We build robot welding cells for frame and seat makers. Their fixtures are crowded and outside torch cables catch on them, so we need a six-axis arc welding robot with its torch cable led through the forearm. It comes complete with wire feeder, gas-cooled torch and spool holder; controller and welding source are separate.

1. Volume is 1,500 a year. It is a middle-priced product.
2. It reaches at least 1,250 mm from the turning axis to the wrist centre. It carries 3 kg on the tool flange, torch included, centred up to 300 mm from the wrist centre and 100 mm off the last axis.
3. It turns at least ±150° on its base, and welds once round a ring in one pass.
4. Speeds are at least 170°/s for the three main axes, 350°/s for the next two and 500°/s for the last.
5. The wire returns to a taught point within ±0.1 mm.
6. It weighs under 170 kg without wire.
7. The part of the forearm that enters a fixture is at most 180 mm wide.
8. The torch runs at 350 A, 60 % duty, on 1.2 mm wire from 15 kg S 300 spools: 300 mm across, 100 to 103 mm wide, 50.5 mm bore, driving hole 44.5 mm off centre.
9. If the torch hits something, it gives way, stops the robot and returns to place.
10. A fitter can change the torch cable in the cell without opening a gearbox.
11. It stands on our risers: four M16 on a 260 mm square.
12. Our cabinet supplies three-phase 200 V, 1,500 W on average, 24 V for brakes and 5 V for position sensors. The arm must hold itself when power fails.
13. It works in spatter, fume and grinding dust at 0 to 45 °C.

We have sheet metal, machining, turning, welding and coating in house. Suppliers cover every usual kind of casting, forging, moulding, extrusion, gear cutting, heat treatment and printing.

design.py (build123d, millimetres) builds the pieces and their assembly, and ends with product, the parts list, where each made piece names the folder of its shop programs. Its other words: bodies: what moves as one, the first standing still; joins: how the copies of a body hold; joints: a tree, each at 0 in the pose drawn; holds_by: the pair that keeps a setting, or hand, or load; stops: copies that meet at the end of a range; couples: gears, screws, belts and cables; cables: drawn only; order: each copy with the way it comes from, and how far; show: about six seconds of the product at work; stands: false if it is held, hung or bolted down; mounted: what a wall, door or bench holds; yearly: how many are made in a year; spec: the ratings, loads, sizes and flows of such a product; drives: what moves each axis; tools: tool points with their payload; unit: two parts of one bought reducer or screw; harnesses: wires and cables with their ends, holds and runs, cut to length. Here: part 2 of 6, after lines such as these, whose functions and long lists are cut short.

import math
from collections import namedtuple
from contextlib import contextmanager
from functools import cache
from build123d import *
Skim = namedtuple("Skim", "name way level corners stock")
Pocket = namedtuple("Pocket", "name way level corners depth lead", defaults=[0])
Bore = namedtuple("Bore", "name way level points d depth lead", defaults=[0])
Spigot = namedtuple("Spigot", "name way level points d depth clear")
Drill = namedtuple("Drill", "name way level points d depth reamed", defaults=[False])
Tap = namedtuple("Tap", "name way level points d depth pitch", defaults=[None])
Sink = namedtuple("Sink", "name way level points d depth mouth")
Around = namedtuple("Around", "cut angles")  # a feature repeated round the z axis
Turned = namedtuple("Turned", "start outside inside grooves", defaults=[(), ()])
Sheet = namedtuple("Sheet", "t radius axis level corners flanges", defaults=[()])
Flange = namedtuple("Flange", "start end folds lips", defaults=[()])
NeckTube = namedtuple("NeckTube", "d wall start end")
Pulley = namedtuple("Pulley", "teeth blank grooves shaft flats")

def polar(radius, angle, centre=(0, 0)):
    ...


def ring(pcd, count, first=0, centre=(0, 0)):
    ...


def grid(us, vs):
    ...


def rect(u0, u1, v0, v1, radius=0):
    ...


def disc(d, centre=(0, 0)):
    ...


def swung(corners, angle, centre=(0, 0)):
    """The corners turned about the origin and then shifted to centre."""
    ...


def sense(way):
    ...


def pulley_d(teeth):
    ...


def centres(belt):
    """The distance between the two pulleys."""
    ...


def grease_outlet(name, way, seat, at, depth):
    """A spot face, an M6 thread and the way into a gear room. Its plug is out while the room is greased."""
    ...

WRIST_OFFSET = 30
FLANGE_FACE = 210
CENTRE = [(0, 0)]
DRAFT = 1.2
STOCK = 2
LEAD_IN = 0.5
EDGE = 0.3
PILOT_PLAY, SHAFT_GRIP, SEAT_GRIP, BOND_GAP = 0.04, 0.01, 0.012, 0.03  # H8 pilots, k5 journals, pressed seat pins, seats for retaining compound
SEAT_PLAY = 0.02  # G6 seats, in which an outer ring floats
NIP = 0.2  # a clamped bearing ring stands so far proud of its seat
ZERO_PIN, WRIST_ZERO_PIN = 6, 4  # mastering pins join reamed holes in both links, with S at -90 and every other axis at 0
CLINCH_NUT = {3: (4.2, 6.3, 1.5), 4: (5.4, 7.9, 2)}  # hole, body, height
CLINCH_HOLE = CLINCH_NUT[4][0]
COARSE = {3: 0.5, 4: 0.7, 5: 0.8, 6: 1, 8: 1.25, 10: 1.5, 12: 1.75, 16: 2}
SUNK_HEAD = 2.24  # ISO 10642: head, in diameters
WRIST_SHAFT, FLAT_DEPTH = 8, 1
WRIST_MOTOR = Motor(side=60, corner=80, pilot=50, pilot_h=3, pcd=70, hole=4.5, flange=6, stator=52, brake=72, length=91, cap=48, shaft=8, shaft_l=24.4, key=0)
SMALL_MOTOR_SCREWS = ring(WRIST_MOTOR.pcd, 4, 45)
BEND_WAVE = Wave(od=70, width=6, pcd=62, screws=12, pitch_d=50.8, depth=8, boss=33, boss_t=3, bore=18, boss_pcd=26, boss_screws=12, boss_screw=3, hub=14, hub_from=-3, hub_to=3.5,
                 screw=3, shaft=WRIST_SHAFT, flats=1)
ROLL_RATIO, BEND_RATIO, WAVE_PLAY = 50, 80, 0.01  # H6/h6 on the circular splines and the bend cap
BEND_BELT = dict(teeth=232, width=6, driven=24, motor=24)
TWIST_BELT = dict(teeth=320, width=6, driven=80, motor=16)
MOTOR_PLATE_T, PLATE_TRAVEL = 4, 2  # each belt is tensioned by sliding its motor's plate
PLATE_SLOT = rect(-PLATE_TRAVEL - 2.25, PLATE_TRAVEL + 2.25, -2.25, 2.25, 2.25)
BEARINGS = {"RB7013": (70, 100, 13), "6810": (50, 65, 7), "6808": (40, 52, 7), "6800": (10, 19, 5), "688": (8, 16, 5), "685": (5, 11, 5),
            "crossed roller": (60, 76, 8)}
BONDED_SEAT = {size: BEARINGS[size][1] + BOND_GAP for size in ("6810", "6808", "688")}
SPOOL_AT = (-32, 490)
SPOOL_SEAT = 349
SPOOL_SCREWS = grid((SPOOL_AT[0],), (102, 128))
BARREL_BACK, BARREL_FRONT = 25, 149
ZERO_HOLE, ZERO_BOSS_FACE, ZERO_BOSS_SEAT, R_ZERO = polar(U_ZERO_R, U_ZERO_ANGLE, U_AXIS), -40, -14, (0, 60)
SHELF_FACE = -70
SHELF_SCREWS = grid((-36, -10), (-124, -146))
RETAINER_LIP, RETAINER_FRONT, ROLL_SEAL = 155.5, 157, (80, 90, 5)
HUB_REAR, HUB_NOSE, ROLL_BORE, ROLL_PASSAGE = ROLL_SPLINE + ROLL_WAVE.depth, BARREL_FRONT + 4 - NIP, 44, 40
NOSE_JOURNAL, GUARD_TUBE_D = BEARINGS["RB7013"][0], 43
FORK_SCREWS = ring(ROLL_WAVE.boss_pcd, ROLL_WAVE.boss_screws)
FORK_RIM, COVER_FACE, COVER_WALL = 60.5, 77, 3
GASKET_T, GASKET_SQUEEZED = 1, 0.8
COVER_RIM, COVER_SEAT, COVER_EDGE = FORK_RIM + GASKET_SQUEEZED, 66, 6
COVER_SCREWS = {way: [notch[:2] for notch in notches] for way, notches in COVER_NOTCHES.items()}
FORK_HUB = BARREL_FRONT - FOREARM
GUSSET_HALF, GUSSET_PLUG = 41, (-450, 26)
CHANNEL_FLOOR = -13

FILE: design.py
CABLE_CHANNEL = [(-27, CHANNEL_FLOOR, 5), (30, CHANNEL_FLOOR, 12), (30, 90, 12), (-27, 90, 12)]
CHANNEL_BACK = -466
# The wrist harness enters the motor house under a cover, bedded in sealant, whose split grommet seals and holds it clear of the torch cable
HARNESS_SEAT, HARNESS_Y, HARNESS_WAY = CHANNEL_FLOOR + 1, -16.5, (11, 12.5)  # the way's width and height
HARNESS_COVER, HARNESS_COVER_TOP, HARNESS_COVER_EDGE = rect(-404, -330, -25, -1, 4), HARNESS_SEAT + 15, 1.5
HARNESS_COVER_SCREWS, HARNESS_SCREW_SEAT = grid((-386, -338), (-6,)), HARNESS_SEAT + 7
HARNESS_SLOT, HARNESS_ROOM = [rect(back, -340, HARNESS_Y - HARNESS_WAY[0] / 2, HARNESS_Y + HARNESS_WAY[0] / 2, 5) for back in (-368, -412)]
HARNESS_GROMMET, HARNESS_GROMMET_BORE, HARNESS_GROMMET_AT = rect(-5, 5, -7, 7, 2.25), 8, (-395, HARNESS_Y)
HARNESS_COVER_CUTS = [
    Pocket("wire room", "-Z", HARNESS_SEAT, HARNESS_ROOM, HARNESS_WAY[1]),
    Pocket("grommet seat", "-Z", HARNESS_SEAT, swung(HARNESS_GROMMET, 0, HARNESS_GROMMET_AT), HARNESS_WAY[1]),
    Drill("screws", "-Z", HARNESS_SEAT, HARNESS_COVER_SCREWS, 3.4, 9),
    Bore("screw heads", "+Z", HARNESS_COVER_TOP, HARNESS_COVER_SCREWS, 6, HARNESS_COVER_TOP - HARNESS_SCREW_SEAT)]
MOTOR_DROP, MOTOR_SEAT = -51, 46
BELT_MID = 67.3
BEND_MOTOR_AT, TWIST_MOTOR_AT = [(-math.sqrt(centres(belt) ** 2 - MOTOR_DROP ** 2), MOTOR_DROP) for belt in (BEND_BELT, TWIST_BELT)]
# The house holds the bend and twist motors, whose belts run in the prongs. Its cored walls clear them by 3 or more over the whole travel of the plates
CORE_CLEARANCE = 3.5
MOTOR_HOUSE = [round(at[0] + side * (WRIST_MOTOR.side / 2 + PLATE_TRAVEL + CORE_CLEARANCE)) for at, side in ((TWIST_MOTOR_AT, -1), (BEND_MOTOR_AT, 1))]
PLATE_SCREWS = [(47, -10), (-40, -10), (-40, 10)]
MOTOR_PLATE = Sheet(MOTOR_PLATE_T, 4, "Z", 0, [(-30, -29.5, 4), (30, -29.5, 4), (55, -17, 4), (55, -3, 4), (30, 29.5, 4), (-30, 29.5, 4), (-48, 16, 4), (-48, -16, 4)])
MOTOR_PLATE_CUTS = [Bore("motor pilot", "+Z", MOTOR_PLATE_T, CENTRE, WRIST_MOTOR.pilot + 0.3, MOTOR_PLATE_T),
                    *[Pocket("tensioning slot", "+Z", MOTOR_PLATE_T, swung(PLATE_SLOT, 0, p), MOTOR_PLATE_T) for p in PLATE_SCREWS],
                    Tap("motor screws", "+Z", MOTOR_PLATE_T, SMALL_MOTOR_SCREWS, 4, MOTOR_PLATE_T + 2)]
BEND_PLATE_SCREWS = [(BEND_MOTOR_AT[0] - u, MOTOR_DROP - v) for u, v in PLATE_SCREWS]
TWIST_PLATE_SCREWS = [(TWIST_MOTOR_AT[0] + u, MOTOR_DROP - v) for u, v in PLATE_SCREWS]
# Each motor plate lies on two milled pads: side, middle, half height
PLATE_PADS = [seat for way, (single, pair, _) in (("-Y", BEND_PLATE_SCREWS), ("+Y", TWIST_PLATE_SCREWS)) for seat in ((way, single, 5), (way, (pair[0], MOTOR_DROP), 15))]
RIGHT_BEARING, LEFT_BEARING = 35.5, 53.5  # from the roll axis to each bearing's inner face
BEND_SPLINE = 52
BEND_SCREWS = ring(BEND_WAVE.pcd, BEND_WAVE.screws)
B_ZERO = (0, 40)  # the pin goes in from between the yoke's ears; a plug shuts the hole toward the belt case
BEND_PLUG, BEND_PLUG_SEAT = (-47.5, -8), 44
BEND_OUTLET, BEND_OUTLET_SEAT = (-8, BEND_PLUG[0]), 44
FORK_CUTS = [
    *[Pocket("motor plate pad", way, sense(way) * (MOTOR_SEAT + STOCK), swung(rect(-7, 7, -half - 2, half + 2, 6), 0, at), STOCK) for way, at, half in PLATE_PADS],
    Drill("B mastering pin", "-Y", -FORK_RIM, [B_ZERO], WRIST_ZERO_PIN, 30, True),
    Tap("mastering hole plug", "-Y", -FORK_RIM, [B_ZERO], 5, 7),
    Drill("R mastering pin", "-X", FORK_HUB + 9.5, [R_ZERO], WRIST_ZERO_PIN, 20, True),
    Skim("left rim", "+Y", FORK_RIM, rect(-474, 64, -100, 64), STOCK + 1),
    Bore("left bearing seat", "+Y", FORK_RIM, CENTRE, BONDED_SEAT["6810"], FORK_RIM - LEFT_BEARING, LEAD_IN),
    Bore("left trunnion room", "+Y", LEFT_BEARING, CENTRE, 61, 3),
    Tap("left cover screws", "+Y", FORK_RIM, COVER_SCREWS["+Y"], 4, 10),
    Tap("twist motor plate", "+Y", MOTOR_SEAT, TWIST_PLATE_SCREWS, 4, 10),
    Skim("right rim", "-Y", -FORK_RIM, rect(-474, 64, -100, 64), STOCK + 1),
    Bore("circular spline seat", "-Y", -FORK_RIM, CENTRE, BEND_WAVE.od, FORK_RIM - BEND_SPLINE, LEAD_IN),
    Bore("right bearing seat", "-Y", -BEND_SPLINE, CENTRE, BONDED_SEAT["6808"], BEND_SPLINE - RIGHT_BEARING, LEAD_IN),
    Bore("right trunnion room", "-Y", -RIGHT_BEARING, CENTRE, 48, 3),
    Tap("circular spline screws", "-Y", -BEND_SPLINE, BEND_SCREWS, 3, 9),
    Tap("right cover screws", "-Y", -FORK_RIM, COVER_SCREWS["-Y"], 4, 10),
    Tap("bend motor plate", "-Y", -MOTOR_SEAT, BEND_PLATE_SCREWS, 4, 10),
    Tap("gusset plug", "+Y", GUSSET_HALF + 4, [GUSSET_PLUG], 12, 19),
    Skim("hub face", "-X", FORK_HUB, rect(-46, 46, -46, 46), 5),
    Spigot("seal track", "-X", FORK_HUB, CENTRE, ROLL_SEAL[0], 9.5, 136),
    Bore("shaft pilot", "-X", FORK_HUB, CENTRE, NOSE_JOURNAL + PILOT_PLAY, HUB_NOSE + NIP - BARREL_FRONT, LEAD_IN),
    Bore("cable bore", "-X", FORK_HUB + 4, CENTRE, ROLL_BORE, 24),
    Tap("shaft screws", "-X", FORK_HUB + 4, FORK_SCREWS, 6, 14.5),
    *grease_outlet("bend", "+Z", BEND_OUTLET_SEAT, BEND_OUTLET, 23),
    Pocket("harness cover seat", "+Z", HARNESS_SEAT + 3, rect(-412, -322, -26, 7, 5.5), 3),
    Pocket("harness slot", "+Z", HARNESS_SEAT, HARNESS_SLOT, 7, 1),
    Tap("harness cover screws", "+Z", HARNESS_SEAT, HARNESS_COVER_SCREWS, 3, 7)]
FORK_HOLES = [Drill("bend grease way", "+X", BEND_PLUG_SEAT + 2, [BEND_PLUG], 4, 23), Tap("bend grease plug", "+X", BEND_PLUG_SEAT + 2, [BEND_PLUG], 6, 9.5)]
COVER_CUTS = {way: [Drill("screws", way, sense(way) * COVER_SEAT, points, 4.5, 6)] for way, points in COVER_SCREWS.items()}

# ---- Bend drive, outward along the bend axis on the right
RIGHT_EAR, LEFT_EAR = (-33, -23), (32, 51)
BEND_BOSS = BEND_SPLINE - BEND_WAVE.depth
BEND_BOSS_SCREWS = ring(BEND_WAVE.boss_pcd, BEND_WAVE.boss_screws)
# The bearing in the cap locates the bend shaft. The one at its tip floats on a wave washer, which takes up 0.3 either way.
BEND_SHAFT_TIP, WAVE_WASHER = 42, (9, 10.8, 0.15, 0.8)  # bore, outside, strip, fitted height; 1.5 high when free, 15 N
RIGHT_TRUNNION = Turned(30, [(17.98, -RIGHT_EAR[0]), (40 + SHAFT_GRIP, RIGHT_BEARING + 7), (44, BEND_BOSS), (BEND_WAVE.bore - 0.02, 47)], [(9, BEND_SHAFT_TIP - WAVE_WASHER[3]), (BEARINGS["685"][1] + SEAT_PLAY, 47)])
RIGHT_TRUNNION_CUTS = [Drill("screws", "+Z", BEND_BOSS, BEND_BOSS_SCREWS, 3.4, 12)]
BEND_CAP_FACE, BEND_CAP_BEARING, BEND_CAP_BOSS = BEND_SPLINE + BEND_WAVE.width, 56.5, 20
BEND_RIM_ROOM, BEND_RIM_ROOM_D = 0.5, 53  # between the cap and the flexspline's rim
BEND_CAP = Turned(BEND_CAP_BEARING, [(BEND_CAP_BOSS, BEND_CAP_FACE), (BEND_WAVE.od - WAVE_PLAY, FORK_RIM), (24, 62.5)], [(BONDED_SEAT["688"], BEND_CAP_BEARING + 5), (13, 62.5)])
BEND_CAP_CUTS = [Spigot("rim room", "-Z", BEND_CAP_BEARING, CENTRE, BEND_CAP_BOSS, BEND_CAP_FACE + BEND_RIM_ROOM - BEND_CAP_BEARING, BEND_RIM_ROOM_D),
                 Drill("screws", "-Z", BEND_CAP_FACE, BEND_SCREWS, 3.4, 3.5)]
PULLEY_HUB, PULLEY_TEETH, PULLEY_END = 61.5, 64, 70.6
BEND_SHAFT = Turned(BEND_SHAFT_TIP, [(5, 47), (6.6, 48.5), (8, 55.5), (10, BEND_CAP_BEARING), (8, PULLEY_END - 0.2)])
BEND_SHAFT_FLATS = [(44, 55.5), (PULLEY_HUB, PULLEY_END + 1)]
BEND_SHAFT_TAP = Tap("end screw", "+Z", PULLEY_END - 0.2, CENTRE, 3, 8)
PULLEY_FLANGE_D, GROOVE_WIDTH, GROOVE_DEPTH = 27, 2, 1.3
PULLEY_FLANGE = Sheet(1, 1, "Z", 0, disc(PULLEY_FLANGE_D))
PULLEY_FLANGE_CUTS = [Drill("screw", "+Z", 1, CENTRE, 3.2, 1)]

# ---- Twist drive: outward along the bend axis on the left, then down the yoke
T_AXIS, SHAFT_AXIS = (WRIST_OFFSET, 0), (0, 40)
BEVEL_MODULE, BEVEL_FACE, BEVEL_PINION, BEVEL_WHEEL = 1.25, 4, 14, 21
BEVEL_ROOT_GAP = 1.06  # least width of a tooth space
SPUR_MODULE, SPUR_PINION, SPUR_WHEEL, SPUR_FROM, SPUR_TO = 0.8, 17, 108, 169, 179
# Off each gear's teeth, for 6 minutes of arc at the flange. The bevel gears are lapped in pairs after hardening and set by their shims
# The spur pinion is hobbed and not ground: only its end of the shaft is cased, thinly, and the journals are ground true to it afterwards
SPUR_BACKLASH, BEVEL_BACKLASH = 0.025, 0.025
SPUR_CASE, BEVEL_CASE = 0.15, 0.25  # a fifth of the module, so that the tips keep a tough core
GEAR_ROOM, SHIM = 33, (8.1, 10.5, 0.5)
LEFT_TRUNNION_SCREWS, LEFT_TRUNNION_SEAT = ring(41, 4, 45), 57
# The right bearing locates the yoke. The shim under the left trunnion's collar is chosen from 0.1 to 0.9, to leave 0.02 to 0.05 of end play.
TRUNNION_SHIM, LEFT_COLLAR = (50.1, 54, 0.5), 62.5
PINION_BEARINGS = (55, 61)
PINION_LAND = PINION_BEARINGS[0] + BEARINGS["688"][2]
PINION_SPACER = (*SHIM[:2], PINION_BEARINGS[1] - PINION_LAND)  # between the inner rings, so that the end screw clamps past the balls
LEFT_TRUNNION = Turned(48.5, [(GEAR_ROOM - 0.02, LEFT_EAR[1]), (50 + SHAFT_GRIP, LEFT_BEARING + 7 + TRUNNION_SHIM[2]), (TRUNNION_SHIM[1], LEFT_COLLAR), (22, 66)],
                       [(29, PINION_BEARINGS[0]), (BONDED_SEAT["688"], PINION_LAND), (14, PINION_BEARINGS[1]), (BONDED_SEAT["688"], 66)])
LEFT_TRUNNION_CUTS = [Bore("screw heads", "+Z", LEFT_COLLAR, LEFT_TRUNNION_SCREWS, 6, LEFT_COLLAR - LEFT_TRUNNION_SEAT), Drill("screws", "+Z", LEFT_TRUNNION_SEAT, LEFT_TRUNNION_SCREWS, 3.4, 7)]
PINION_BACK, PINION_FLAT, PINION_END = 14.5, 26.2, 30.8  # from the apex
PINION_TAP = Tap("end screw", "+Z", PINION_END, CENTRE, 3, 8)
WHEEL_WEB, WHEEL_BACK = 7.5, 15
END_WASHER, SUNK_WASHER = (3.2, 12, 1), (3.2, 12, 2)
TWIST_SHAFT_TAP = Tap("end screw", "-Z", WHEEL_WEB + 0.2, CENTRE, 3, 8)
TWIST_PULLEY_FACE, TWIST_PULLEY_RECESS = 9.6, 66  # it has no flanges, so its face leaves the belt room to track
TWIST_PULLEY_WEB, TWIST_PULLEY_RIM = (66.5, 71), (BELT_MID - TWIST_PULLEY_FACE / 2, BELT_MID + TWIST_PULLEY_FACE / 2)
TWIST_PULLEY = Pulley(TWIST_BELT["driven"], Turned(TWIST_PULLEY_RIM[0], [(pulley_d(TWIST_BELT["driven"]), TWIST_PULLEY_RIM[1])],
                                                   [(TWIST_PULLEY_RECESS, TWIST_PULLEY_WEB[0]), (5.5, TWIST_PULLEY_WEB[1]), (TWIST_PULLEY_RECESS, TWIST_PULLEY_RIM[1])]),
                      TWIST_PULLEY_RIM, WRIST_SHAFT, 2)
BEND_PULLEY, TWIST_MOTOR_PULLEY = [
    Pulley(belt["motor"], Turned(PULLEY_HUB, [(10.6, PULLEY_TEETH - 1), (PULLEY_FLANGE_D, PULLEY_TEETH), (pulley_d(belt["motor"]), PULLEY_END)], [(6, PULLEY_END)]),
           (PULLEY_TEETH, PULLEY_END), WRIST_SHAFT, 1) for belt in (BEND_BELT, TWIST_BELT)]
# The bearing behind the bevel wheel locates the twist shaft; the outer ring of the one at its pinion floats
SHAFT_BEARINGS, SHAFT_FLOAT = (WHEEL_BACK + SHIM[2], 155), 0.5
TWIST_SHAFT = Turned(WHEEL_WEB + 0.2, [(8, SHAFT_BEARINGS[0] + 5), (9.6, SHAFT_BEARINGS[1] - 1), (10, SHAFT_BEARINGS[1] + 5), (11.4, SPUR_FROM - 1),
                                       (SPUR_MODULE * (SPUR_PINION + 2), SPUR_TO + 1)])

# ---- Yoke, from the bend axis
YOKE_TOP, YOKE_STEP, YOKE_FACE, GEAR_COVER_T = 132, 146, 198, 9
YOKE_HEAD = Turned(YOKE_TOP, [(76, 84, YOKE_TOP + 3), (84, YOKE_STEP - 2), (84, 100, YOKE_STEP + 4), (100, YOKE_FACE + 4)])
LEFT_EAR_SIDE = [(49, 49, 48), (-47, 49, 48), (-47, -22, 40), (-17, -74, 8), (49, -74, 8)]
RIGHT_EAR_SIDE = [(45, 45, 44), (-43, 45, 44), (-43, -20, 40), (2, -72, 40), (6, -140, 0), (45, -140, 0)]
EAR_BOSS_D, EAR_BOSS_FACE = 42, 23
GUIDE_BAR = [(RIGHT_EAR[1] - 4, -34), (20, -34, 4), (LEFT_EAR[0] + 4, -46), (LEFT_EAR[0] + 4, -70), (16, -70, 3), (14, -56, 3), (RIGHT_EAR[1] - 4, -56)]
GUIDE_BAR_X = (36, 44)
SHAFT_TUBE_D, YOKE_CAP_AT = 32, 46
YOKE_ROOM = Turned(YOKE_TOP - 1, [(40, YOKE_STEP + 2), (66, 162), (86, YOKE_FACE + 5)])
PINION_HOUSE = [(-14, 10, 0), (34, 10, 0), (34, 46, 4), (14, 55, 6), (-14, 55, 9)]
GEAR_COVER = [(81, -33, 4), (81, 33, 4), (46, 52, 10), (14, 56, 6), (-14.5, 56, 9), (-22, 0, 30), (-15, -38, 6), (18, -52, 20), (46, -52, 10)]
GEAR_COVER_SCREWS = [(74, -27), (74, 27), (13, 50.5), (-8, -33)]
FLANGE_BEARING, TOP_SEAL, FLANGE_SEAL = 152, (50, 62, 7), (62, 72, 6)
FLANGE_RETAINER_SCREWS = ring(83, 6, 37)
GEAR_FLOOR = FLANGE_BEARING + BEARINGS["crossed roller"][2] - NIP
SPUR_GREASE_WAY = (16, 40.5)
SPUR_NIPPLE, SPUR_NIPPLE_SEAT = (SPUR_GREASE_WAY[0], -139), 55
BEVEL_NIPPLE, BEVEL_NIPPLE_SEAT = (SHAFT_AXIS[1], -6), LEFT_EAR_SIDE[1][0]
BEVEL_OUTLET, BEVEL_OUTLET_SEAT, SPUR_OUTLET = (13.5, 38.5), 44, (WRIST_OFFSET, -41.5)  # each across its room from the nipple
T_ZERO = (20, -189)  # an angle gauge joins this hole to the flange's dowel hole
EAR_SCREW = (38, -65)  # blanks a hole for accessories
YOKE_CUTS = [
    Skim("cover face", "-Z", -YOKE_FACE, rect(-26, 86, -56, 62), 5),
    Bore("gear room", "-Z", -YOKE_FACE, [T_AXIS], 91, YOKE_FACE - GEAR_FLOOR),
    Bore("flange bearing seat", "-Z", -GEAR_FLOOR, [T_AXIS], BEARINGS["crossed roller"][1], GEAR_FLOOR - FLANGE_BEARING, LEAD_IN),
    Bore("sleeve room", "-Z", -FLANGE_BEARING, [T_AXIS], 71, FLANGE_BEARING - YOKE_STEP),
    Bore("seal seat", "-Z", -YOKE_STEP, [T_AXIS], TOP_SEAL[1], TOP_SEAL[2], LEAD_IN),
    Bore("sleeve end", "-Z", TOP_SEAL[2] - YOKE_STEP, [T_AXIS], 52, 4),
    Bore("cable mouth", "-Z", -YOKE_TOP - 3, [T_AXIS], 45, 4),
    Bore("pinion room", "-Z", -YOKE_FACE, [SHAFT_AXIS], 21, YOKE_FACE - SHAFT_BEARINGS[1] - 5),
    Bore("lower shaft bearing seat", "-Z", -SHAFT_BEARINGS[1] - 5, [SHAFT_AXIS], BEARINGS["6800"][1] + SEAT_PLAY, 5 + SHAFT_FLOAT, LEAD_IN),
    Drill("shaft tube", "-Z", -SHAFT_BEARINGS[1], [SHAFT_AXIS], 15, 122),
    Tap("retainer screws", "-Z", -GEAR_FLOOR, swung(FLANGE_RETAINER_SCREWS, 0, T_AXIS), 3, 7.5),
    Tap("cover screws", "-Z", -YOKE_FACE, GEAR_COVER_SCREWS, 3, 7.5),
    Pocket("left ear face", "+Y", LEFT_EAR[1] + 6, rect(-62, 64, -126, 64, 11), 6),
    Bore("bevel gear room", "+Y", LEFT_EAR[1], CENTRE, GEAR_ROOM, 25.5, LEAD_IN),
    Tap("left trunnion screws", "+Y", LEFT_EAR[1], LEFT_TRUNNION_SCREWS, 3, 7.5),
    Tap("accessory screw", "+Y", LEFT_EAR[1], [EAR_SCREW], 4, 8),
    Pocket("right ear face", "-Y", RIGHT_EAR[0] - 3, rect(-58, 60, -120, 60, 11), 3),
    Bore("right trunnion pilot", "-Y", RIGHT_EAR[0], CENTRE, 18, 3.5, LEAD_IN),
    Tap("right trunnion screws", "-Y", RIGHT_EAR[0], BEND_BOSS_SCREWS, 3, 7),
    Drill("B mastering pin", "-Y", RIGHT_EAR[0], [B_ZERO], WRIST_ZERO_PIN, RIGHT_EAR[1] - RIGHT_EAR[0] + 2, True),
    Bore("upper shaft bearing seat", "+Z", 49, [SHAFT_AXIS], BONDED_SEAT["688"], 49 + SHAFT_BEARINGS[0] + 5, LEAD_IN),
    *grease_outlet("bevel", "+Z", BEVEL_OUTLET_SEAT, BEVEL_OUTLET, 40),
    Drill("shaft hole", "+Z", -SHAFT_BEARINGS[0] - 5, [SHAFT_AXIS], 13, 14)]
YOKE_HOLES = [
    Drill("spur grease way", "-Z", -GEAR_FLOOR, [SPUR_GREASE_WAY], 3, GEAR_FLOOR + SPUR_NIPPLE[1]),
    Drill("spur grease cross hole", "+Y", SPUR_NIPPLE_SEAT, [SPUR_NIPPLE], 4, 16), Tap("spur grease nipple", "+Y", SPUR_NIPPLE_SEAT, [SPUR_NIPPLE], 6, 7),
    Drill("bevel grease way", "-X", BEVEL_NIPPLE_SEAT, [BEVEL_NIPPLE], 4, 34), Tap("bevel grease nipple", "-X", BEVEL_NIPPLE_SEAT, [BEVEL_NIPPLE], 6, 7),
    Drill("T mastering pin", "+X", GEAR_COVER[0][0], [T_ZERO], WRIST_ZERO_PIN, 6, True)]
GEAR_COVER_CUTS = [
    Bore("seal seat", "+Z", -YOKE_FACE, [T_AXIS], FLANGE_SEAL[1], FLANGE_SEAL[2] + 1, LEAD_IN),
    Bore("flange hole", "+Z", -YOKE_FACE - FLANGE_SEAL[2] - 1, [T_AXIS], 64, 3),
    Drill("screws", "+Z", -YOKE_FACE, GEAR_COVER_SCREWS, 3.4, GEAR_COVER_T + 1),
    Tap("spur grease outlet plug", "+Z", -YOKE_FACE, [SPUR_OUTLET], 6, GEAR_COVER_T + 2),
    Bore("screw heads", "-Z", -YOKE_FACE - GEAR_COVER_T, GEAR_COVER_SCREWS, 6, 3)]
FLANGE_RETAINER = Sheet(4, 4, "Z", 0, disc(90))
FLANGE_RETAINER_CUTS = [Bore("bore", "+Z", 4, CENTRE, 71, 4), Bore("shaft notch", "+Z", 4, [(-WRIST_OFFSET, SHAFT_AXIS[1])], BEARINGS["6800"][1] + 1, 4),
                        Bore("grease notch", "+Z", 4, swung([SPUR_GREASE_WAY], 0, (-WRIST_OFFSET, 0)), 6, 4), Drill("screws", "+Z", 4, FLANGE_RETAINER_SCREWS, 3.4, 4)]
WRIST_BORE, TOOL_PCD = 40, 51
TOOL_SCREWS, TOOL_DOWEL = ring(TOOL_PCD, 6), polar(TOOL_PCD / 2, 90)
SLEEVE_SCREWS = [polar(TOOL_PCD / 2, a) for a in (30, 150, 210, 330)]
SPINDLE_FLOOR, SLEEVE_SCREW_SEAT = 188, 200
SLEEVE_END = SPINDLE_FLOOR - NIP
SLEEVE = Turned(YOKE_TOP + 4, [(TOP_SEAL[0], FLANGE_BEARING - 4), (65, FLANGE_BEARING), (60, FLANGE_BEARING + 8), (60, 59.96, FLANGE_BEARING + 9), (59.96, SLEEVE_END)], [(WRIST_BORE, SLEEVE_END)])
SLEEVE_CUTS = [Tap("spindle screws", "+Z", SLEEVE_END, SLEEVE_SCREWS, 4, 10)]
GUARD_TOP = 92
SPINDLE = Turned(FLANGE_BEARING + 8, [(65, SPUR_FROM), (SPUR_MODULE * (SPUR_WHEEL + 2), SPUR_TO), (68, 192), (FLANGE_SEAL[0], FLANGE_FACE)], [(60, SPINDLE_FLOOR), (WRIST_BORE, FLANGE_FACE)])
SPINDLE_CUTS = [Bore("screw heads", "+Z", FLANGE_FACE, SLEEVE_SCREWS, 7.5, FLANGE_FACE - SLEEVE_SCREW_SEAT), Drill("screws", "+Z", SLEEVE_SCREW_SEAT, SLEEVE_SCREWS, 4.5, 13),
                Tap("tool screws", "+Z", FLANGE_FACE, TOOL_SCREWS, 4, 10), Drill("tool dowel", "+Z", FLANGE_FACE, [TOOL_DOWEL], 4, 6, True)]

# ---- Torch, down the twist axis
# The mount is a cartridge, closed on the bench, that slides on an insulating adapter. Its holder tips 10 degrees off three cone seats against the spring
ADAPTER_RIM, ADAPTER_SEAT, ADAPTER_END, MOUNT_D, MOUNT_BORE = 216, 218, 234, 74, 64.5
MOUNT_FLOOR, MOUNT_END, HOLDER_BACK, HOLDER_END = 314, 320, 300, 387
HOLDER_FLANGE, MOUNT_FIT = MOUNT_FLOOR - 1, MOUNT_BORE - 0.05
NECK_SCREW_AT, NECK_SCREW_TURN = 338, -165
ADAPTER_SCREWS_AT, ADAPTER_SCREW_TURNS = 226, (30, 150, 270)
RING_SCREWS_AT, THIRDS = 251, (0, 120, 240)
MOUNT_SCREWS = {RING_SCREWS_AT: THIRDS, ADAPTER_SCREWS_AT: [angle - NECK_SCREW_TURN for angle in ADAPTER_SCREW_TURNS]}
MOUNT_SINK = 9.6
MOUNT_SCREW_TOP = (MOUNT_D - MOUNT_SINK + 4 * SUNK_HEAD) / 2
ADAPTER = Turned(FLANGE_FACE - 3, [(WRIST_BORE - 0.04, FLANGE_FACE), (MOUNT_D, ADAPTER_RIM), (MOUNT_FIT, ADAPTER_END)], [(36, ADAPTER_END)])
ADAPTER_CUTS = [Bore("screw heads", "+Z", ADAPTER_END, TOOL_SCREWS, 9.5, ADAPTER_END - ADAPTER_SEAT), Drill("screws", "+Z", ADAPTER_SEAT, TOOL_SCREWS, 4.5, 9),
                Drill("dowel", "+Z", ADAPTER_END, [TOOL_DOWEL], 4, ADAPTER_END - FLANGE_FACE + 2, True)]
ADAPTER_HOLES = [Around(Tap("mount screws", "+X", MOUNT_FIT / 2, [(0, ADAPTER_SCREWS_AT)], 4, 16), ADAPTER_SCREW_TURNS)]
# The seats lie in a hardened ring that is pressed into the mount. It nips a wiper, which rides on the holder and keeps spatter and fume out
SEAT_RING_D, SEAT_RING_END, SEAT_RING_GRIP, WIPER_D, HOLDER_D = 63, MOUNT_FLOOR + 3, 0.06, 58, 44
SEAT_RING = Turned(MOUNT_FLOOR, [(SEAT_RING_D + SEAT_RING_GRIP, SEAT_RING_END)], [(47, SEAT_RING_END)])
WIPER_SEAT = SEAT_RING_END + GASKET_SQUEEZED
WIPER = Sheet(GASKET_T, 0, "Z", WIPER_SEAT - GASKET_T, disc(WIPER_D))
WIPER_CUTS = [Bore("lip", "+Z", WIPER_SEAT, CENTRE, HOLDER_D - 0.4, GASKET_T)]
MOUNT = Turned(ADAPTER_RIM, [(MOUNT_D, 256), (MOUNT_D, 70, MOUNT_END - 3), (70, 65, MOUNT_END)],
               [(MOUNT_BORE, MOUNT_FLOOR), (SEAT_RING_D, SEAT_RING_END), (WIPER_D + 0.4, WIPER_SEAT), (49, MOUNT_END)])
SEAT_PINS, SEAT_PIN_D, SEAT_MOUTH = ring(55, 3, 60), 5, 5.6
SEAT_PIN_SHANK = (3, 6)  # each pin's head bears on the holder's flange
SEAT_PIN_TIP = MOUNT_FLOOR + (SEAT_MOUTH - SEAT_PIN_D * (math.sqrt(2) - 1)) / 2
SEAT_RING_CUTS = [Sink("cone seats", "-Z", MOUNT_FLOOR, SEAT_PINS, 2.5, 4, SEAT_MOUTH)]
# The torch cable plugs into the back of the closed cartridge. Its set screw is reached through a capped hole in the mount
CABLE_SCREW, CABLE_KEY_HOLE, CABLE_KEY_CAP = (0, 305), 6, -35.2
MOUNT_CUTS = [Drill("key hole", "-Y", CABLE_KEY_CAP - 0.5, [CABLE_SCREW], CABLE_KEY_HOLE, 5),
              *[Around(Sink("screws", "+X", MOUNT_D / 2, [(0, z)], 4.5, 6, MOUNT_SINK), angles) for z, angles in MOUNT_SCREWS.items()]]
SPRING_SEAT = RING_SCREWS_AT + 4
SPRING_RING = Turned(RING_SCREWS_AT - 4, [(MOUNT_FIT, SPRING_SEAT), (46, SPRING_SEAT + 3)], [(42, SPRING_SEAT + 3)])
SPRING_RING_HOLES = [Around(Tap("screws", "+X", MOUNT_FIT / 2, [(0, RING_SCREWS_AT)], 4, 13), THIRDS)]
CRASH_SPRING = dict(wire=5.5, outer=58, active_coils=3, free_length=64, fitted_length=HOLDER_BACK - SPRING_SEAT)  # 410 N
# The neck's shank stops on the bore's floor, a pin clocks it, and the screw squares it by its flat
SHANK_D, SHANK_SEAT, SHANK_FLAT, KEY_AT, KEY_TIP = 22, 312, 9.8, HOLDER_FLANGE + 2.2, 9
SWITCH_R, SWITCH_BACK, SWITCH_GROOVE = 27, 304, 7
CABLE_END, CABLE_END_SEAT, CABLE_END_D, CABLE_END_FLAT = 268, 309, 24, 11  # it passes the bend guard
HOLDER_FLANGE_D, HOLDER_BACK_D = 61.5, 59.8  # the flange tapers toward its back, to clear the mount as it tips
HOLDER = Turned(HOLDER_BACK, [(HOLDER_BACK_D, HOLDER_FLANGE_D, HOLDER_BACK + 6), (HOLDER_FLANGE_D, HOLDER_FLANGE), (HOLDER_D, 348), (HOLDER_D, 31, 378), (31, HOLDER_END)],
                [(CABLE_END_D, CABLE_END_SEAT), (18, SHANK_SEAT), (SHANK_D, HOLDER_END)], [(27, 379, 382)])
HOLDER_CUTS = [Drill("seat pins", "-Z", HOLDER_BACK, SEAT_PINS, SEAT_PIN_SHANK[0], HOLDER_FLANGE - HOLDER_BACK + 2, True),
               *[Pocket("lead groove", "-Z", HOLDER_BACK, swung(rect(14.5, 36, -3.5, 3.5, 3), angle), SWITCH_GROOVE) for angle in THIRDS],
               Tap("collision switches", "-Z", HOLDER_BACK + SWITCH_GROOVE, ring(2 * SWITCH_R, 3), 4, 7.5, 0.5),
               Tap("cable screw", "-Y", -HOLDER_FLANGE_D / 2, [CABLE_SCREW], 5, 21),
               Bore("clamp screw recess", "+X", 22, [(0, NECK_SCREW_AT)], 12, 3), Tap("clamp screw", "+X", 19, [(0, NECK_SCREW_AT)], 8, 12),
               Drill("key pin", "+X", 22, [(0, KEY_AT)], 4, 13, True)]

# The neck is a copper conductor in a PTFE sleeve in a dead steel jacket. They are slid together straight and bent as one
NECK_CORNER, NECK_R, NECK_ANGLE, NECK_END = 456, 70, 45, 62
NECK_SET_BACK = NECK_R * math.tan(math.radians(NECK_ANGLE / 2))
NECK_TAP, WIRE_TIP = 10, 121
CONDUCTOR, NECK_SLEEVE, JACKET = NeckTube(13, 2, 275, NECK_END), NeckTube(13.9, 0.4, HOLDER_BACK, NECK_END - 0.5), NeckTube(16, 1, SHANK_SEAT + 1, 57)
BRAZED_BORE = JACKET.d + 0.1
SHANK = Turned(SHANK_SEAT, [(SHANK_D - 0.03, HOLDER_END)], [(BRAZED_BORE, HOLDER_END)])
SHANK_CUTS = [Pocket("flat", "+X", SHANK_D / 2, rect(-10, 10, NECK_SCREW_AT - 6, NECK_SCREW_AT + 6, 3.5), SHANK_D / 2 - SHANK_FLAT),
              Pocket("key slot", "+X", SHANK_D / 2, rect(-2.01, 2.01, SHANK_SEAT - 4, KEY_AT + 3, 2), SHANK_D / 2 - KEY_TIP + 0.2)]
GAS_CORD, GAS_GROOVE = 1.5, (1.2, 2)  # O-rings in the gas way: cord; depth and width of the groove
NECK_O_RING = 296
NECK_LEAD_IN = [(CONDUCTOR.d / 2 - 0.5, CONDUCTOR.start), (CONDUCTOR.d / 2, CONDUCTOR.start + 1.6)]  # 17 degrees, for the O-ring
# from the neck's corner on
NOZZLE_FROM, SEAT_END, GUARD_END = 45, 59, 76
NOZZLE_SEAT = Turned(33, [(24, 27, 35), (27, NOZZLE_FROM), (20, SEAT_END)], [(BRAZED_BORE, SEAT_END)], [(18.6, NOZZLE_FROM, NOZZLE_FROM + 2)])
SPATTER_GUARD = Turned(SEAT_END, [(18.8, GUARD_END - 0.2)], [(NECK_SLEEVE.d + 0.2, 64), (15.6, GUARD_END - 0.2)])
NOZZLE = Turned(NOZZLE_FROM, [(23, GUARD_END), (23, 16, 109)], [(20, SEAT_END + 1), (19, GUARD_END), (17, 14, 109)])
DIFFUSER = Turned(NECK_END - 8, [(10, NECK_END), (13, 80)], [(5, 71), (6, 80)], [(8.5, NECK_END - 2, NECK_END)])
DIFFUSER_CUTS = [Drill("gas holes", way, 6.5, [(0, 66)], 2, 14) for way in ("+X", "+Y")]
CONTACT_TIP = Turned(73, [(6, 80), (8, 98), (8, 5, 108)], [(2.5, 94), (1.4, 108)], [(4.6, 78, 80)])

# ---- Wire feeder, in the elbow's frame
FEEDER_FRONT, FEEDER_BACK, FEEDER_RIGHT, FEEDER_LEFT, FEEDER_LOW, FEEDER_TOP = -178, -428, -87, 113, -97, 155
WIRE_LINE = (0, 0)  # inlet, rolls and power pin lie on the roll axis
FEEDER_CHAMFER, HOOD_T, HOOD_R, PANEL_IN = 19, 1.5, 2, 5
PANEL_FRONT, PANEL_BACK = FEEDER_FRONT - PANEL_IN, FEEDER_BACK + PANEL_IN
SHELF_TOP, SHELF_END, SHELF_Y = FEEDER_LOW - 3, -400, (-46, 36)
FEEDER_SCREWS = grid((-208, -380), (-26, 25))
SHELF_T, SHELF_R = 6, 9
SHELF_BEND = SHELF_FACE - SHELF_T - SHELF_R
SHELF = Sheet(SHELF_T, SHELF_R, "Z", SHELF_TOP - SHELF_T, rect(SHELF_END, SHELF_BEND, *SHELF_Y), [
    Flange((SHELF_BEND, SHELF_Y[0]), (SHELF_BEND, SHELF_Y[1]), [(-90, 43)]),
    Flange((SHELF_END, SHELF_Y[0]), (-130, SHELF_Y[0]), [(-90, 20)])])
SHELF_CLIP = (-104, -24)  # holds the wrist harness, which twists from here to the fork
SHELF_CUTS = [Drill("elbow screws", "+X", SHELF_FACE, SHELF_SCREWS, 9, SHELF_T), Tap("feeder screws", "+Z", SHELF_TOP, FEEDER_SCREWS, 6, SHELF_T + 2),
              Tap("clip screw", "+Z", SHELF_TOP, [SHELF_CLIP], 4, SHELF_T + 2)]
# The supply hose brings two water hoses, which this gas-cooled torch leaves unplugged. Their couplings are crimped on them, and lie on the barrel: along it, and round it
WATER_COUPLING = Turned(0, [(10, 7), (8, 9), (13, 15), (11, 17), (15, 21), (14, 26), (15, 29), (12, 32)], [(5, 20), (8, 32)])
WATER_COUPLINGS = [(72, 55), (103, 44)]
BUSH_FLANGE = 2
INSULATING_BUSH = Turned(-1.8, [(8, 0), (20, BUSH_FLANGE)], [(6.2, BUSH_FLANGE)])
INSULATING_PLATE = Sheet(3, 3, "Z", SHELF_TOP, rect(SHELF_END, -195, *SHELF_Y, 6))
INSULATING_PLATE_CUTS = [Drill("screws", "+Z", FEEDER_LOW, FEEDER_SCREWS, 6.6, 3)]
DOOR_MAGNET = (4, 13, 6)  # two of them hold the door to the steel tray
TRAY_X, TRAY_Y = (PANEL_BACK + 6, PANEL_FRONT - 6), (FEEDER_RIGHT + HOOD_T + 4, FEEDER_LEFT - HOOD_T - DOOR_MAGNET[2] - 4)
TRAY_CORNERS = rect(*TRAY_X, *TRAY_Y)
TRAY = Sheet(2, 2, "Z", FEEDER_LOW, TRAY_CORNERS, [Flange(TRAY_CORNERS[k - 1][:2], TRAY_CORNERS[k][:2], [(90, 16)]) for k in range(4)])
HOOD_SCREWS = grid((TRAY_X[0] + 8, TRAY_X[1] - 8), (FEEDER_LOW + 13,))
PANEL_SCREWS = grid((-66, 10, 86), (FEEDER_LOW + 13,))
WIRE_DRIVE_AT, WIRE_DRIVE_FOOT = (-290, WIRE_LINE[0]), 6
WIRE_DRIVE_SCREWS = grid((-52, 52), (-58,))
# Each row of clinch nuts: the side of the sheet that they stand on, its level, and their places
TRAY_NUTS = [("-Z", FEEDER_LOW, swung(WIRE_DRIVE_SCREWS, 0, WIRE_DRIVE_AT)), ("+Y", FEEDER_RIGHT + HOOD_T + TRAY.t, HOOD_SCREWS),
             ("-X", PANEL_FRONT - 2 - TRAY.t, PANEL_SCREWS), ("+X", PANEL_BACK + 2 + TRAY.t, PANEL_SCREWS)]
TRAY_CUTS = [Drill("insulating bushes", "+Z", FEEDER_LOW + 2, FEEDER_SCREWS, 8.5, 2), *[Drill("nuts", *row, CLINCH_HOLE, TRAY.t) for row in TRAY_NUTS]]
HOOD_SETBACK = (HOOD_R + HOOD_T) * math.tan(math.radians(22.5))
HOOD_FOLDS = [(-45, FEEDER_CHAMFER * math.sqrt(2) - 2 * HOOD_SETBACK), (-45, FEEDER_TOP - FEEDER_LOW - FEEDER_CHAMFER - HOOD_SETBACK)]
HOOD_Y = (FEEDER_RIGHT + FEEDER_CHAMFER + HOOD_SETBACK, FEEDER_LEFT - FEEDER_CHAMFER - HOOD_SETBACK)
HOOD_X = (FEEDER_BACK + HOOD_R + HOOD_T, FEEDER_FRONT - HOOD_R - HOOD_T)
TOP_LIP, SIDE_LIP = [(-90, 8)], [(-90, 3.5)]  # the lips are open at the chamfers


def hood_half(seam, edge):
    """The top from the seam to an edge, the chamfer and the side wall, with lips at both ends."""
    corners = [c[:2] for c in rect(*HOOD_X, *sorted((seam, edge)))]
    right, front, left, back = zip(corners, corners[1:] + corners[:1])
    height, length = HOOD_FOLDS[-1][1], HOOD_X[1] - HOOD_X[0]
    lips = [Flange((0, 0), (height, 0), SIDE_LIP), Flange((height, length), (0, length), SIDE_LIP)]
    return Sheet(HOOD_T, HOOD_R, "Z", FEEDER_TOP - HOOD_T, corners, [Flange(*front, TOP_LIP), Flange(*back, TOP_LIP), Flange(*(left if edge > seam else right), HOOD_FOLDS, lips)])


# The door swings up and over until its hinges' leaves meet, and lays the feed rolls open.
HINGE_Y, HINGE_AXIS, HINGE_LEAF, HINGE_T, HINGE_HALF = -28, 6, 24, 4, 17
HINGES, HINGE_SCREWS = grid((FEEDER_FRONT - 40, FEEDER_BACK + 40), (HINGE_Y,)), grid((-9, 9), (16,))
DOOR_SWING = 180 + 2 * math.degrees(math.atan2(HINGE_AXIS - HINGE_T, HINGE_LEAF))
HOOD, DOOR = hood_half(HINGE_Y - 0.75, HOOD_Y[0]), hood_half(HINGE_Y + 0.75, HOOD_Y[1])
HOOD_NUTS, DOOR_NUTS = [[p for at in HINGES for p in swung(HINGE_SCREWS, angle, at)] for angle in (180, 0)]
# Both panels have a flange at the top and on the right, by which the hood braces them
PANEL_TOP = FEEDER_TOP - HOOD_T - 4
PANEL = [(TRAY_Y[0], FEEDER_LOW), (FEEDER_LEFT - 2, FEEDER_LOW), (FEEDER_LEFT - 2, FEEDER_TOP - 20), (FEEDER_LEFT - 24, PANEL_TOP), (FEEDER_RIGHT + 24, PANEL_TOP), (TRAY_Y[0], FEEDER_TOP - 24)]
FRONT_PANEL, BACK_PANEL = [Sheet(2, 2, "X", level, PANEL, [Flange(*PANEL[3:5], [(angle, 16)]), Flange(PANEL[5], (TRAY_Y[0], FEEDER_LOW + 22), [(angle, 16)])])
                           for level, angle in ((PANEL_FRONT - 2, -90), (PANEL_BACK, 90))]
PANEL_NUTS = {way: [("-Z", FEEDER_TOP - HOOD_T - 2, [(x, -46)]), ("+Y", FEEDER_RIGHT + HOOD_T + 2, grid((x,), (20, 118)))] for way, x in (("+X", PANEL_FRONT - 13), ("-X", PANEL_BACK + 13))}
HOOD_TOP_SCREWS, HOOD_SIDE_SCREWS = [[p for rows in PANEL_NUTS.values() for p in rows[k][2]] for k in range(2)]
HOOD_CUTS = [Drill("side screws", "-Y", FEEDER_RIGHT, HOOD_SCREWS + HOOD_SIDE_SCREWS, 4.5, 2), Drill("top screws", "+Z", FEEDER_TOP, HOOD_TOP_SCREWS, 4.5, 2),
             Drill("hinge nuts", "+Z", FEEDER_TOP, HOOD_NUTS, CLINCH_HOLE, 2)]
DOOR_CUTS = [Drill("magnet screws", "+Y", FEEDER_LEFT, HOOD_SCREWS, 4.5, 2), Drill("hinge nuts", "+Z", FEEDER_TOP, DOOR_NUTS, CLINCH_HOLE, 2)]
WELD_SOCKET, CONTROL_SOCKET, SPEED_KNOB = (-24, 115), (86, 42), (86, -23)
FLANGED_FITTINGS, FITTING_FLANGE, FITTING_SCREWS = ("Control plug", "Speed knob"), (rect(-19, 19, -19, 19, 3), 2), grid((-15, 15), (-15, 15))
FITTING_NUTS = [p for at in (CONTROL_SOCKET, SPEED_KNOB) for p in swung(FITTING_SCREWS, 0, at)]
GAS_FITTINGS, BUTTONS = grid((11,), (85, 58)), grid((84,), (122, 96, 70))  # the lower fitting is a spare for blow-out air
# The power pin is clamped in the wire drive's current block. Gas enters it by a cross hole between two O-rings; its tip is closed round the wire by the liner's nipple
PIN_SPIGOT, PIN_TIP, PIN_SHOULDER, PIN_GAS = 14, -63, -33, -45
PIN_O_RINGS, PIN_O_RING_BORE = (PIN_GAS - 6, PIN_GAS + 6), 11.5
PIN_GROOVES = [(PIN_SPIGOT + 0.1 - 2 * GAS_GROOVE[0], z - GAS_GROOVE[1] / 2, z + GAS_GROOVE[1] / 2) for z in PIN_O_RINGS] + [(11, PIN_GAS - 2, PIN_GAS + 2)]
DRIVE_TO_PANEL = PANEL_FRONT - WIRE_DRIVE_AT[0]
PIN_CLAMP = (DRIVE_TO_PANEL + PIN_TIP + 5, WIRE_LINE[1] - FEEDER_LOW - TRAY.t)
GAS_VALVE = (DRIVE_TO_PANEL + PIN_GAS, 0, PIN_CLAMP[1] + 42)
# Panel fittings: tail, thread and what stands out; the panel's face is z = 0
PANEL_FITTINGS = {
    "Weld plug": (Turned(-16, [(12, -9), (22, 0), (38, 40), (38, 34, 70), (34, 20, 100)]), "+X", [WELD_SOCKET]),
    "Control plug": (Turned(-14, [(18, -9), (22, 0), (34, 4), (28, 22), (24, 42), (24, 16, 54)]), "+X", [CONTROL_SOCKET]),
    "Speed knob": (Turned(-14, [(18, -9), (22, 0), (26, 14), (30, 30), (30, 24, 34)]), "+X", [SPEED_KNOB]),
    "Gas fitting": (Turned(-16, [(8, -9), (12, 0), (16, 8), (11, 26)], [(4, 26)]), "+X", GAS_FITTINGS),
    "Push button": (Turned(-18, [(10, -9), (12, 0), (16, 2), (10, 5)]), "+X", BUTTONS),
    "Power pin": (Turned(PIN_TIP, [(PIN_SPIGOT, PIN_SHOULDER), (18, -9), (22, 0), (28, 50), (28, 24, 80)], [(1.5, PIN_O_RINGS[0]), (6, 80)], PIN_GROOVES), "+X", [WIRE_LINE]),
    "Wire inlet": (Turned(-56, [(6, -9), (12, 0), (16, 20), (12, 28)], [(3, 28)]), "-X", [WIRE_LINE])}
PANEL_THREAD = {name: d for name, (shape, _, _) in PANEL_FITTINGS.items() for d, *_, to in shape.outside if to == 0}
FRONT_PANEL_CUTS, BACK_PANEL_CUTS = [
    [Drill("screws", way, level, PANEL_SCREWS, 4.5, 2), *[Drill("hood nuts", *row, CLINCH_HOLE, 2) for row in PANEL_NUTS[way]],
     *[Drill(name, way, level, points, PANEL_THREAD[name] + 0.3, 2) for name, (_, side, points) in PANEL_FITTINGS.items() if side == way]]
    for way, level in (("+X", PANEL_FRONT), ("-X", PANEL_BACK))]
FRONT_PANEL_CUTS.append(Drill("flange nuts", "+X", PANEL_FRONT, FITTING_NUTS, CLINCH_NUT[3][0], 2))

# ---- Spool holder, on the head's left
SPOOL_POST, SPOOL_BACK, SPOOL_FROM, SPOOL_TO = 248, 256, 266, 369
SPOOL_D, SPOOL_BORE, SPOOL_NARROWEST, DRIVE_HOLE, DRIVE_HOLE_D = 300, 50.5, 100, (44.5, 0), 10.5  # ISO 544 spool S 300, 100 to 103 wide
SPOOL_HOOD_R, SPOOL_HOOD_T, SPOOL_HOOD_TO, SPOOL_HOOD_ARC = 176, 1.5, 378, (-100, 205)
SPOOL_BRACKET = Sheet(8, 12, "Z", SPOOL_SEAT, rect(SPOOL_AT[0] - 30, SPOOL_AT[0] + 30, 88, SPOOL_POST - 12), [
    Flange((SPOOL_AT[0] + 30, SPOOL_POST - 12), (SPOOL_AT[0] - 30, SPOOL_POST - 12), [(90, SPOOL_AT[1] - SPOOL_SEAT + 10)])])
SPOOL_HOOD_SCREW = 70
SPOOL_BRACKET_CUTS = [Drill("head screws", "+Z", SPOOL_SEAT + SPOOL_BRACKET.t, SPOOL_SCREWS, 9, 8), Drill("axle screw", "+Y", SPOOL_BACK, [SPOOL_AT], 13, 8),
                      Tap("hood screw", "+Y", SPOOL_BACK, [(SPOOL_AT[0], SPOOL_AT[1] - SPOOL_HOOD_SCREW)], 5, 10)]
SPOOL_DISC = Sheet(SPOOL_HOOD_T, 2, "Z", SPOOL_BACK, disc(2 * (SPOOL_HOOD_R + SPOOL_HOOD_T)))
SPOOL_DISC_CUTS = [Drill("axle screw", "-Z", SPOOL_BACK, CENTRE, 13, 2), Drill("screw", "-Z", SPOOL_BACK, [(0, SPOOL_HOOD_SCREW)], 5.5, 2)]
CONDUIT_GUIDE = Sheet(2, 2, "Z", 0, [(-12, 0), (12, 0), (12, 86), (-42, 86), (-42, 58), (-12, 58)], [
    Flange((-12, 0), (12, 0), [(90, 18)]), Flange((12, 3), (12, 86), [(90, 8)])])
CONDUIT_HOLE = (-30, 72)  # past the hood's edge and between the spool's flanges
CONDUIT_COUPLING = Turned(-11, [(10, -9), (12, 0), (16, 3), (11, 7)], [(7, 3, -7), (3, 7)])
CONDUIT_GUIDE_CUTS = [Drill("conduit", "+Z", 2, [CONDUIT_HOLE], 12.3, 2)]
AXLE_SHOULDER, HUB_FLOOR, AXLE_END = 262, 361, 385.2
SPOOL_AXLE = Turned(SPOOL_BACK + SPOOL_HOOD_T, [(34, AXLE_SHOULDER), (19.9, AXLE_END)])
SPOOL_AXLE_TAPS = [Tap("brake screw", "+Z", AXLE_END, CENTRE, 6, 14), Tap("bracket screw", "-Z", SPOOL_AXLE.start, CENTRE, 12, 21)]
# The hub's pin drives the spool, so that no torque passes the nut, which runs down on the narrowest spool
HUB_BACK, HUB_NECK, HUB_END, DRIVE_PIN = AXLE_SHOULDER - 3, SPOOL_FROM + SPOOL_NARROWEST - 2, SPOOL_TO + 16, (8, 20)
SPOOL_HUB = Turned(HUB_BACK, [(108, SPOOL_FROM), (SPOOL_BORE - 0.4, HUB_NECK), (48, HUB_END)], [(36, AXLE_SHOULDER), (20, HUB_FLOOR), (38, HUB_END)], [(45, HUB_NECK, HUB_NECK + 4)])
SPOOL_HUB_HOLES = [Drill("drive pin", "-Z", HUB_BACK, [DRIVE_HOLE], DRIVE_PIN[0], SPOOL_FROM - HUB_BACK + 1)]
SPOOL_NUT = Turned(SPOOL_TO, [(74, SPOOL_TO + 14)], [(48, SPOOL_TO + 14)])
SPOOL_NUT_CUTS = [Bore("finger flutes", "+Z", SPOOL_TO + 14, ring(90, 6), 26, 9)]
HUB_RETAINER = Sheet(2, 2, "Z", AXLE_END, disc(44))
HUB_RETAINER_CUTS = [Drill("screw", "+Z", AXLE_END + 2, CENTRE, 6.4, 2)]
BRAKE_SPRING = dict(wire=3, outer=28, active_coils=3, free_length=28, fitted_length=AXLE_END - HUB_FLOOR - 3)


# ---- Sketches and features

def plane_at(axis, level):
    """The sketch plane across an axis: its u and v are the other two coordinates in their order."""
    return {"X": Plane.YZ.offset(level), "Y": Plane.XZ.offset(-level), "Z": Plane.XY.offset(level)}[axis]


def spot(way, level, point=(0, 0), turn=0):
    """A place whose z points along the way."""
    plane = plane_at(way[1], level)
    normal = Vector([sense(way) * (way[1] == axis) for axis in "XYZ"])
    return Plane(plane.from_local_coords(point[:2]), plane.x_dir, normal).location * Rot(0, 0, turn)


def bends_of(corners):
    """Each corner's point, radius, directions in and out, and the angle by which the outline turns left there."""
    points = [Vector(c[:2]) for c in corners]
    for k, (corner, point) in enumerate(zip(corners, points)):
        before, after = (point - points[k - 1]).normalized(), (points[(k + 1) % len(points)] - point).normalized()
        yield point, corner[2] if len(corner) > 2 else 0, before, after, math.atan2(before.cross(after).Z, before.dot(after))


def grown(corners, by):
    """The outline moved outward, or inward if by is negative."""
    bends = list(bends_of(corners))
    hand = math.copysign(1, sum(bend[4] for bend in bends))
    moved = []
    for point, radius, before, after, turn in bends:
        out = (before + after).cross(Vector(0, 0, hand)).normalized() * (by / math.cos(turn / 2))
        moved.append((point.X + out.X, point.Y + out.Y, radius and max(radius + by * hand * math.copysign(1, turn), 0.5)))
    return moved


def outline(corners):
    arcs = []
    for point, radius, before, after, turn in bends_of(corners):
        back = radius * math.tan(abs(turn) / 2)
        middle = point + (after - before).normalized() * (radius / math.cos(turn / 2) - radius) if radius else None
        arcs.append((point - before * back, middle, point + after * back))
    edges = []
    for (start, middle, end), following in zip(arcs, arcs[1:] + arcs[:1]):
        if middle is not None:
            edges.append(Edge.make_three_point_arc(start, middle, end))
        if (following[0] - end).length > 1e-5:
            edges.append(Edge.make_line(end, following[0]))
    return Wire(edges)


def pad(corners, axis, low, high, mode=Mode.ADD):
    extrude(plane_at(axis, low) * Face(outline(corners)), amount=high - low, dir=[axis == a for a in "XYZ"], mode=mode)


def boss(d, axis, low, high, points=CENTRE, mode=Mode.ADD):
    with Locations(*[spot("+" + axis, (low + high) / 2, p) for p in points]):
        Cylinder(d / 2, abs(high - low), mode=mode)


def drafted(corners, axis, low, high, parting=0, edge=0, draft=DRAFT):
    """A body from low to high that has the outline at the parting and narrows away from it; its far edges are rounded."""
    near = min(max(parting, low), high)
    section = plane_at(axis, near) * Face(outline(grown(corners, -math.tan(math.radians(draft)) * abs(near - parting))))
    way = Vector([axis == a for a in "XYZ"])
    with BuildPart() as body:
        for far in {low, high} - {near}:
            half = Solid.extrude(section, way * (far - near))
            add(half.draft(half.faces().sort_by(getattr(Axis, axis))[1:-1], Plane(way * near, z_dir=way * (far - near)), draft))
        if edge:
            ends = body.faces().sort_by(getattr(Axis, axis))
            fillet([e for face, far in ((ends[0], low < parting), (ends[-1], high > parting)) if far for e in face.edges()], edge)
    return body.part


def revolved(points, way="+Z", centre=(0, 0), mode=Mode.ADD):
    """Revolves (radius, along) points about an axis."""
    place = spot(way, 0, centre)
    revolve(place * (Plane.XZ * Face(outline(points))), Axis(place.position, Plane(place).z_dir), mode=mode)


def contour(start, steps, side, edge=EDGE):
    """The (radius, z) points of an outside (side 1) or a bore (side -1), with its sharp edges chamfered."""
    points, z = [], start
    for k, (*ds, to) in enumerate(steps):
        first, last = ds[0] / 2, ds[-1] / 2
        before = (first - steps[k - 1][-2] / 2) * side if k else math.inf
        after = (last - steps[k + 1][0] / 2) * side if k + 1 < len(steps) else math.inf
        sharp = edge and first == last and first > 2 * edge + 0.5
        points += [(first - side * edge, z), (first, z + edge)] if sharp and before > edge + 0.05 else [(first, z)]
        points += [(last, to - edge), (last - side * edge, to)] if sharp and after > edge + 0.05 else [(last, to)]
        z = to
    return [p for k, p in enumerate(points) if not k or p != points[k - 1]]


def turn(shape, way="+Z", centre=(0, 0), mode=Mode.ADD, edge=EDGE):
    outside = contour(shape.start, shape.outside, 1, edge)
    inside = contour(shape.start, shape.inside, -1, edge) or [(0, shape.start), (0, outside[-1][1])]
    revolved(outside + inside[::-1], way, centre, mode)
    for d, low, high in shape.grooves:
        revolved(rect(d / 2, d, low, high), way, centre, Mode.SUBTRACT)


def pitch_of(tap):
    return tap.pitch or COARSE[tap.d]


def tap_drill(tap):
    """Diameter and full depth of the hole under a thread."""
    return round(tap.d - pitch_of(tap), 2), tap.depth + 2 * pitch_of(tap)


def hole_section(cut):
    """Half of a round feature's section: radius, height over its level."""
    r, point = cut.d / 2, math.tan(math.radians(20))
    if isinstance(cut, Tap):
        core, deep = tap_drill(cut)
        return [(0, 0), (r, 0), (r, -cut.depth), (core / 2, -cut.depth), (core / 2, -deep), (0, -deep - core / 2 * point)]
    if isinstance(cut, Drill):
        return [(0, 0), (r, 0), (r, -cut.depth), (0, -cut.depth - r * point)]
    if isinstance(cut, Sink):
        return [(0, 0), (cut.mouth / 2, 0), (r, r - cut.mouth / 2), (r, -cut.depth), (0, -cut.depth)]
    if isinstance(cut, Spigot):
        return [(r - LEAD_IN, 0), (cut.clear / 2, 0), (cut.clear / 2, -cut.depth), (r, -cut.depth), (r, -LEAD_IN)]
    if isinstance(cut, Bore) and cut.lead:
        return [(0, 0), (r + cut.lead, 0), (r, -cut.lead), (r, -cut.depth), (0, -cut.depth)]
    return rect(0, r, -cut.depth, 0)


def machine(cuts):
    """Cuts faces, pockets, bores and holes from the piece that is being built."""
    for cut in cuts:
        cut, angles = cut if isinstance(cut, Around) else (cut, [0])
        if isinstance(cut, (Skim, Pocket)):
            far = cut.level + sense(cut.way) * (cut.stock if isinstance(cut, Skim) else -cut.depth)
            pad(cut.corners, cut.way[1], *sorted((cut.level, far)), Mode.SUBTRACT)
            if isinstance(cut, Pocket) and cut.lead:
                add(drafted(grown(cut.corners, cut.lead), cut.way[1], *sorted((cut.level, cut.level - sense(cut.way) * cut.lead)), cut.level, draft=45), mode=Mode.SUBTRACT)
        else:
            tool = Solid.revolve(Plane.XZ * Face(outline(hole_section(cut))), 360, Axis.Z)
            with Locations(*[Rot(0, 0, angle) * spot(cut.way, cut.level, p) for angle in angles for p in cut.points]):
                add(tool, mode=Mode.SUBTRACT)


def flat_on_shaft(low, high, way="+X", d=WRIST_SHAFT):
    half = round(math.sqrt(d * FLAT_DEPTH)) + 6
    return Pocket("flat", way, sense(way) * d / 2, rect(-half, half, low, high, 2), FLAT_DEPTH)
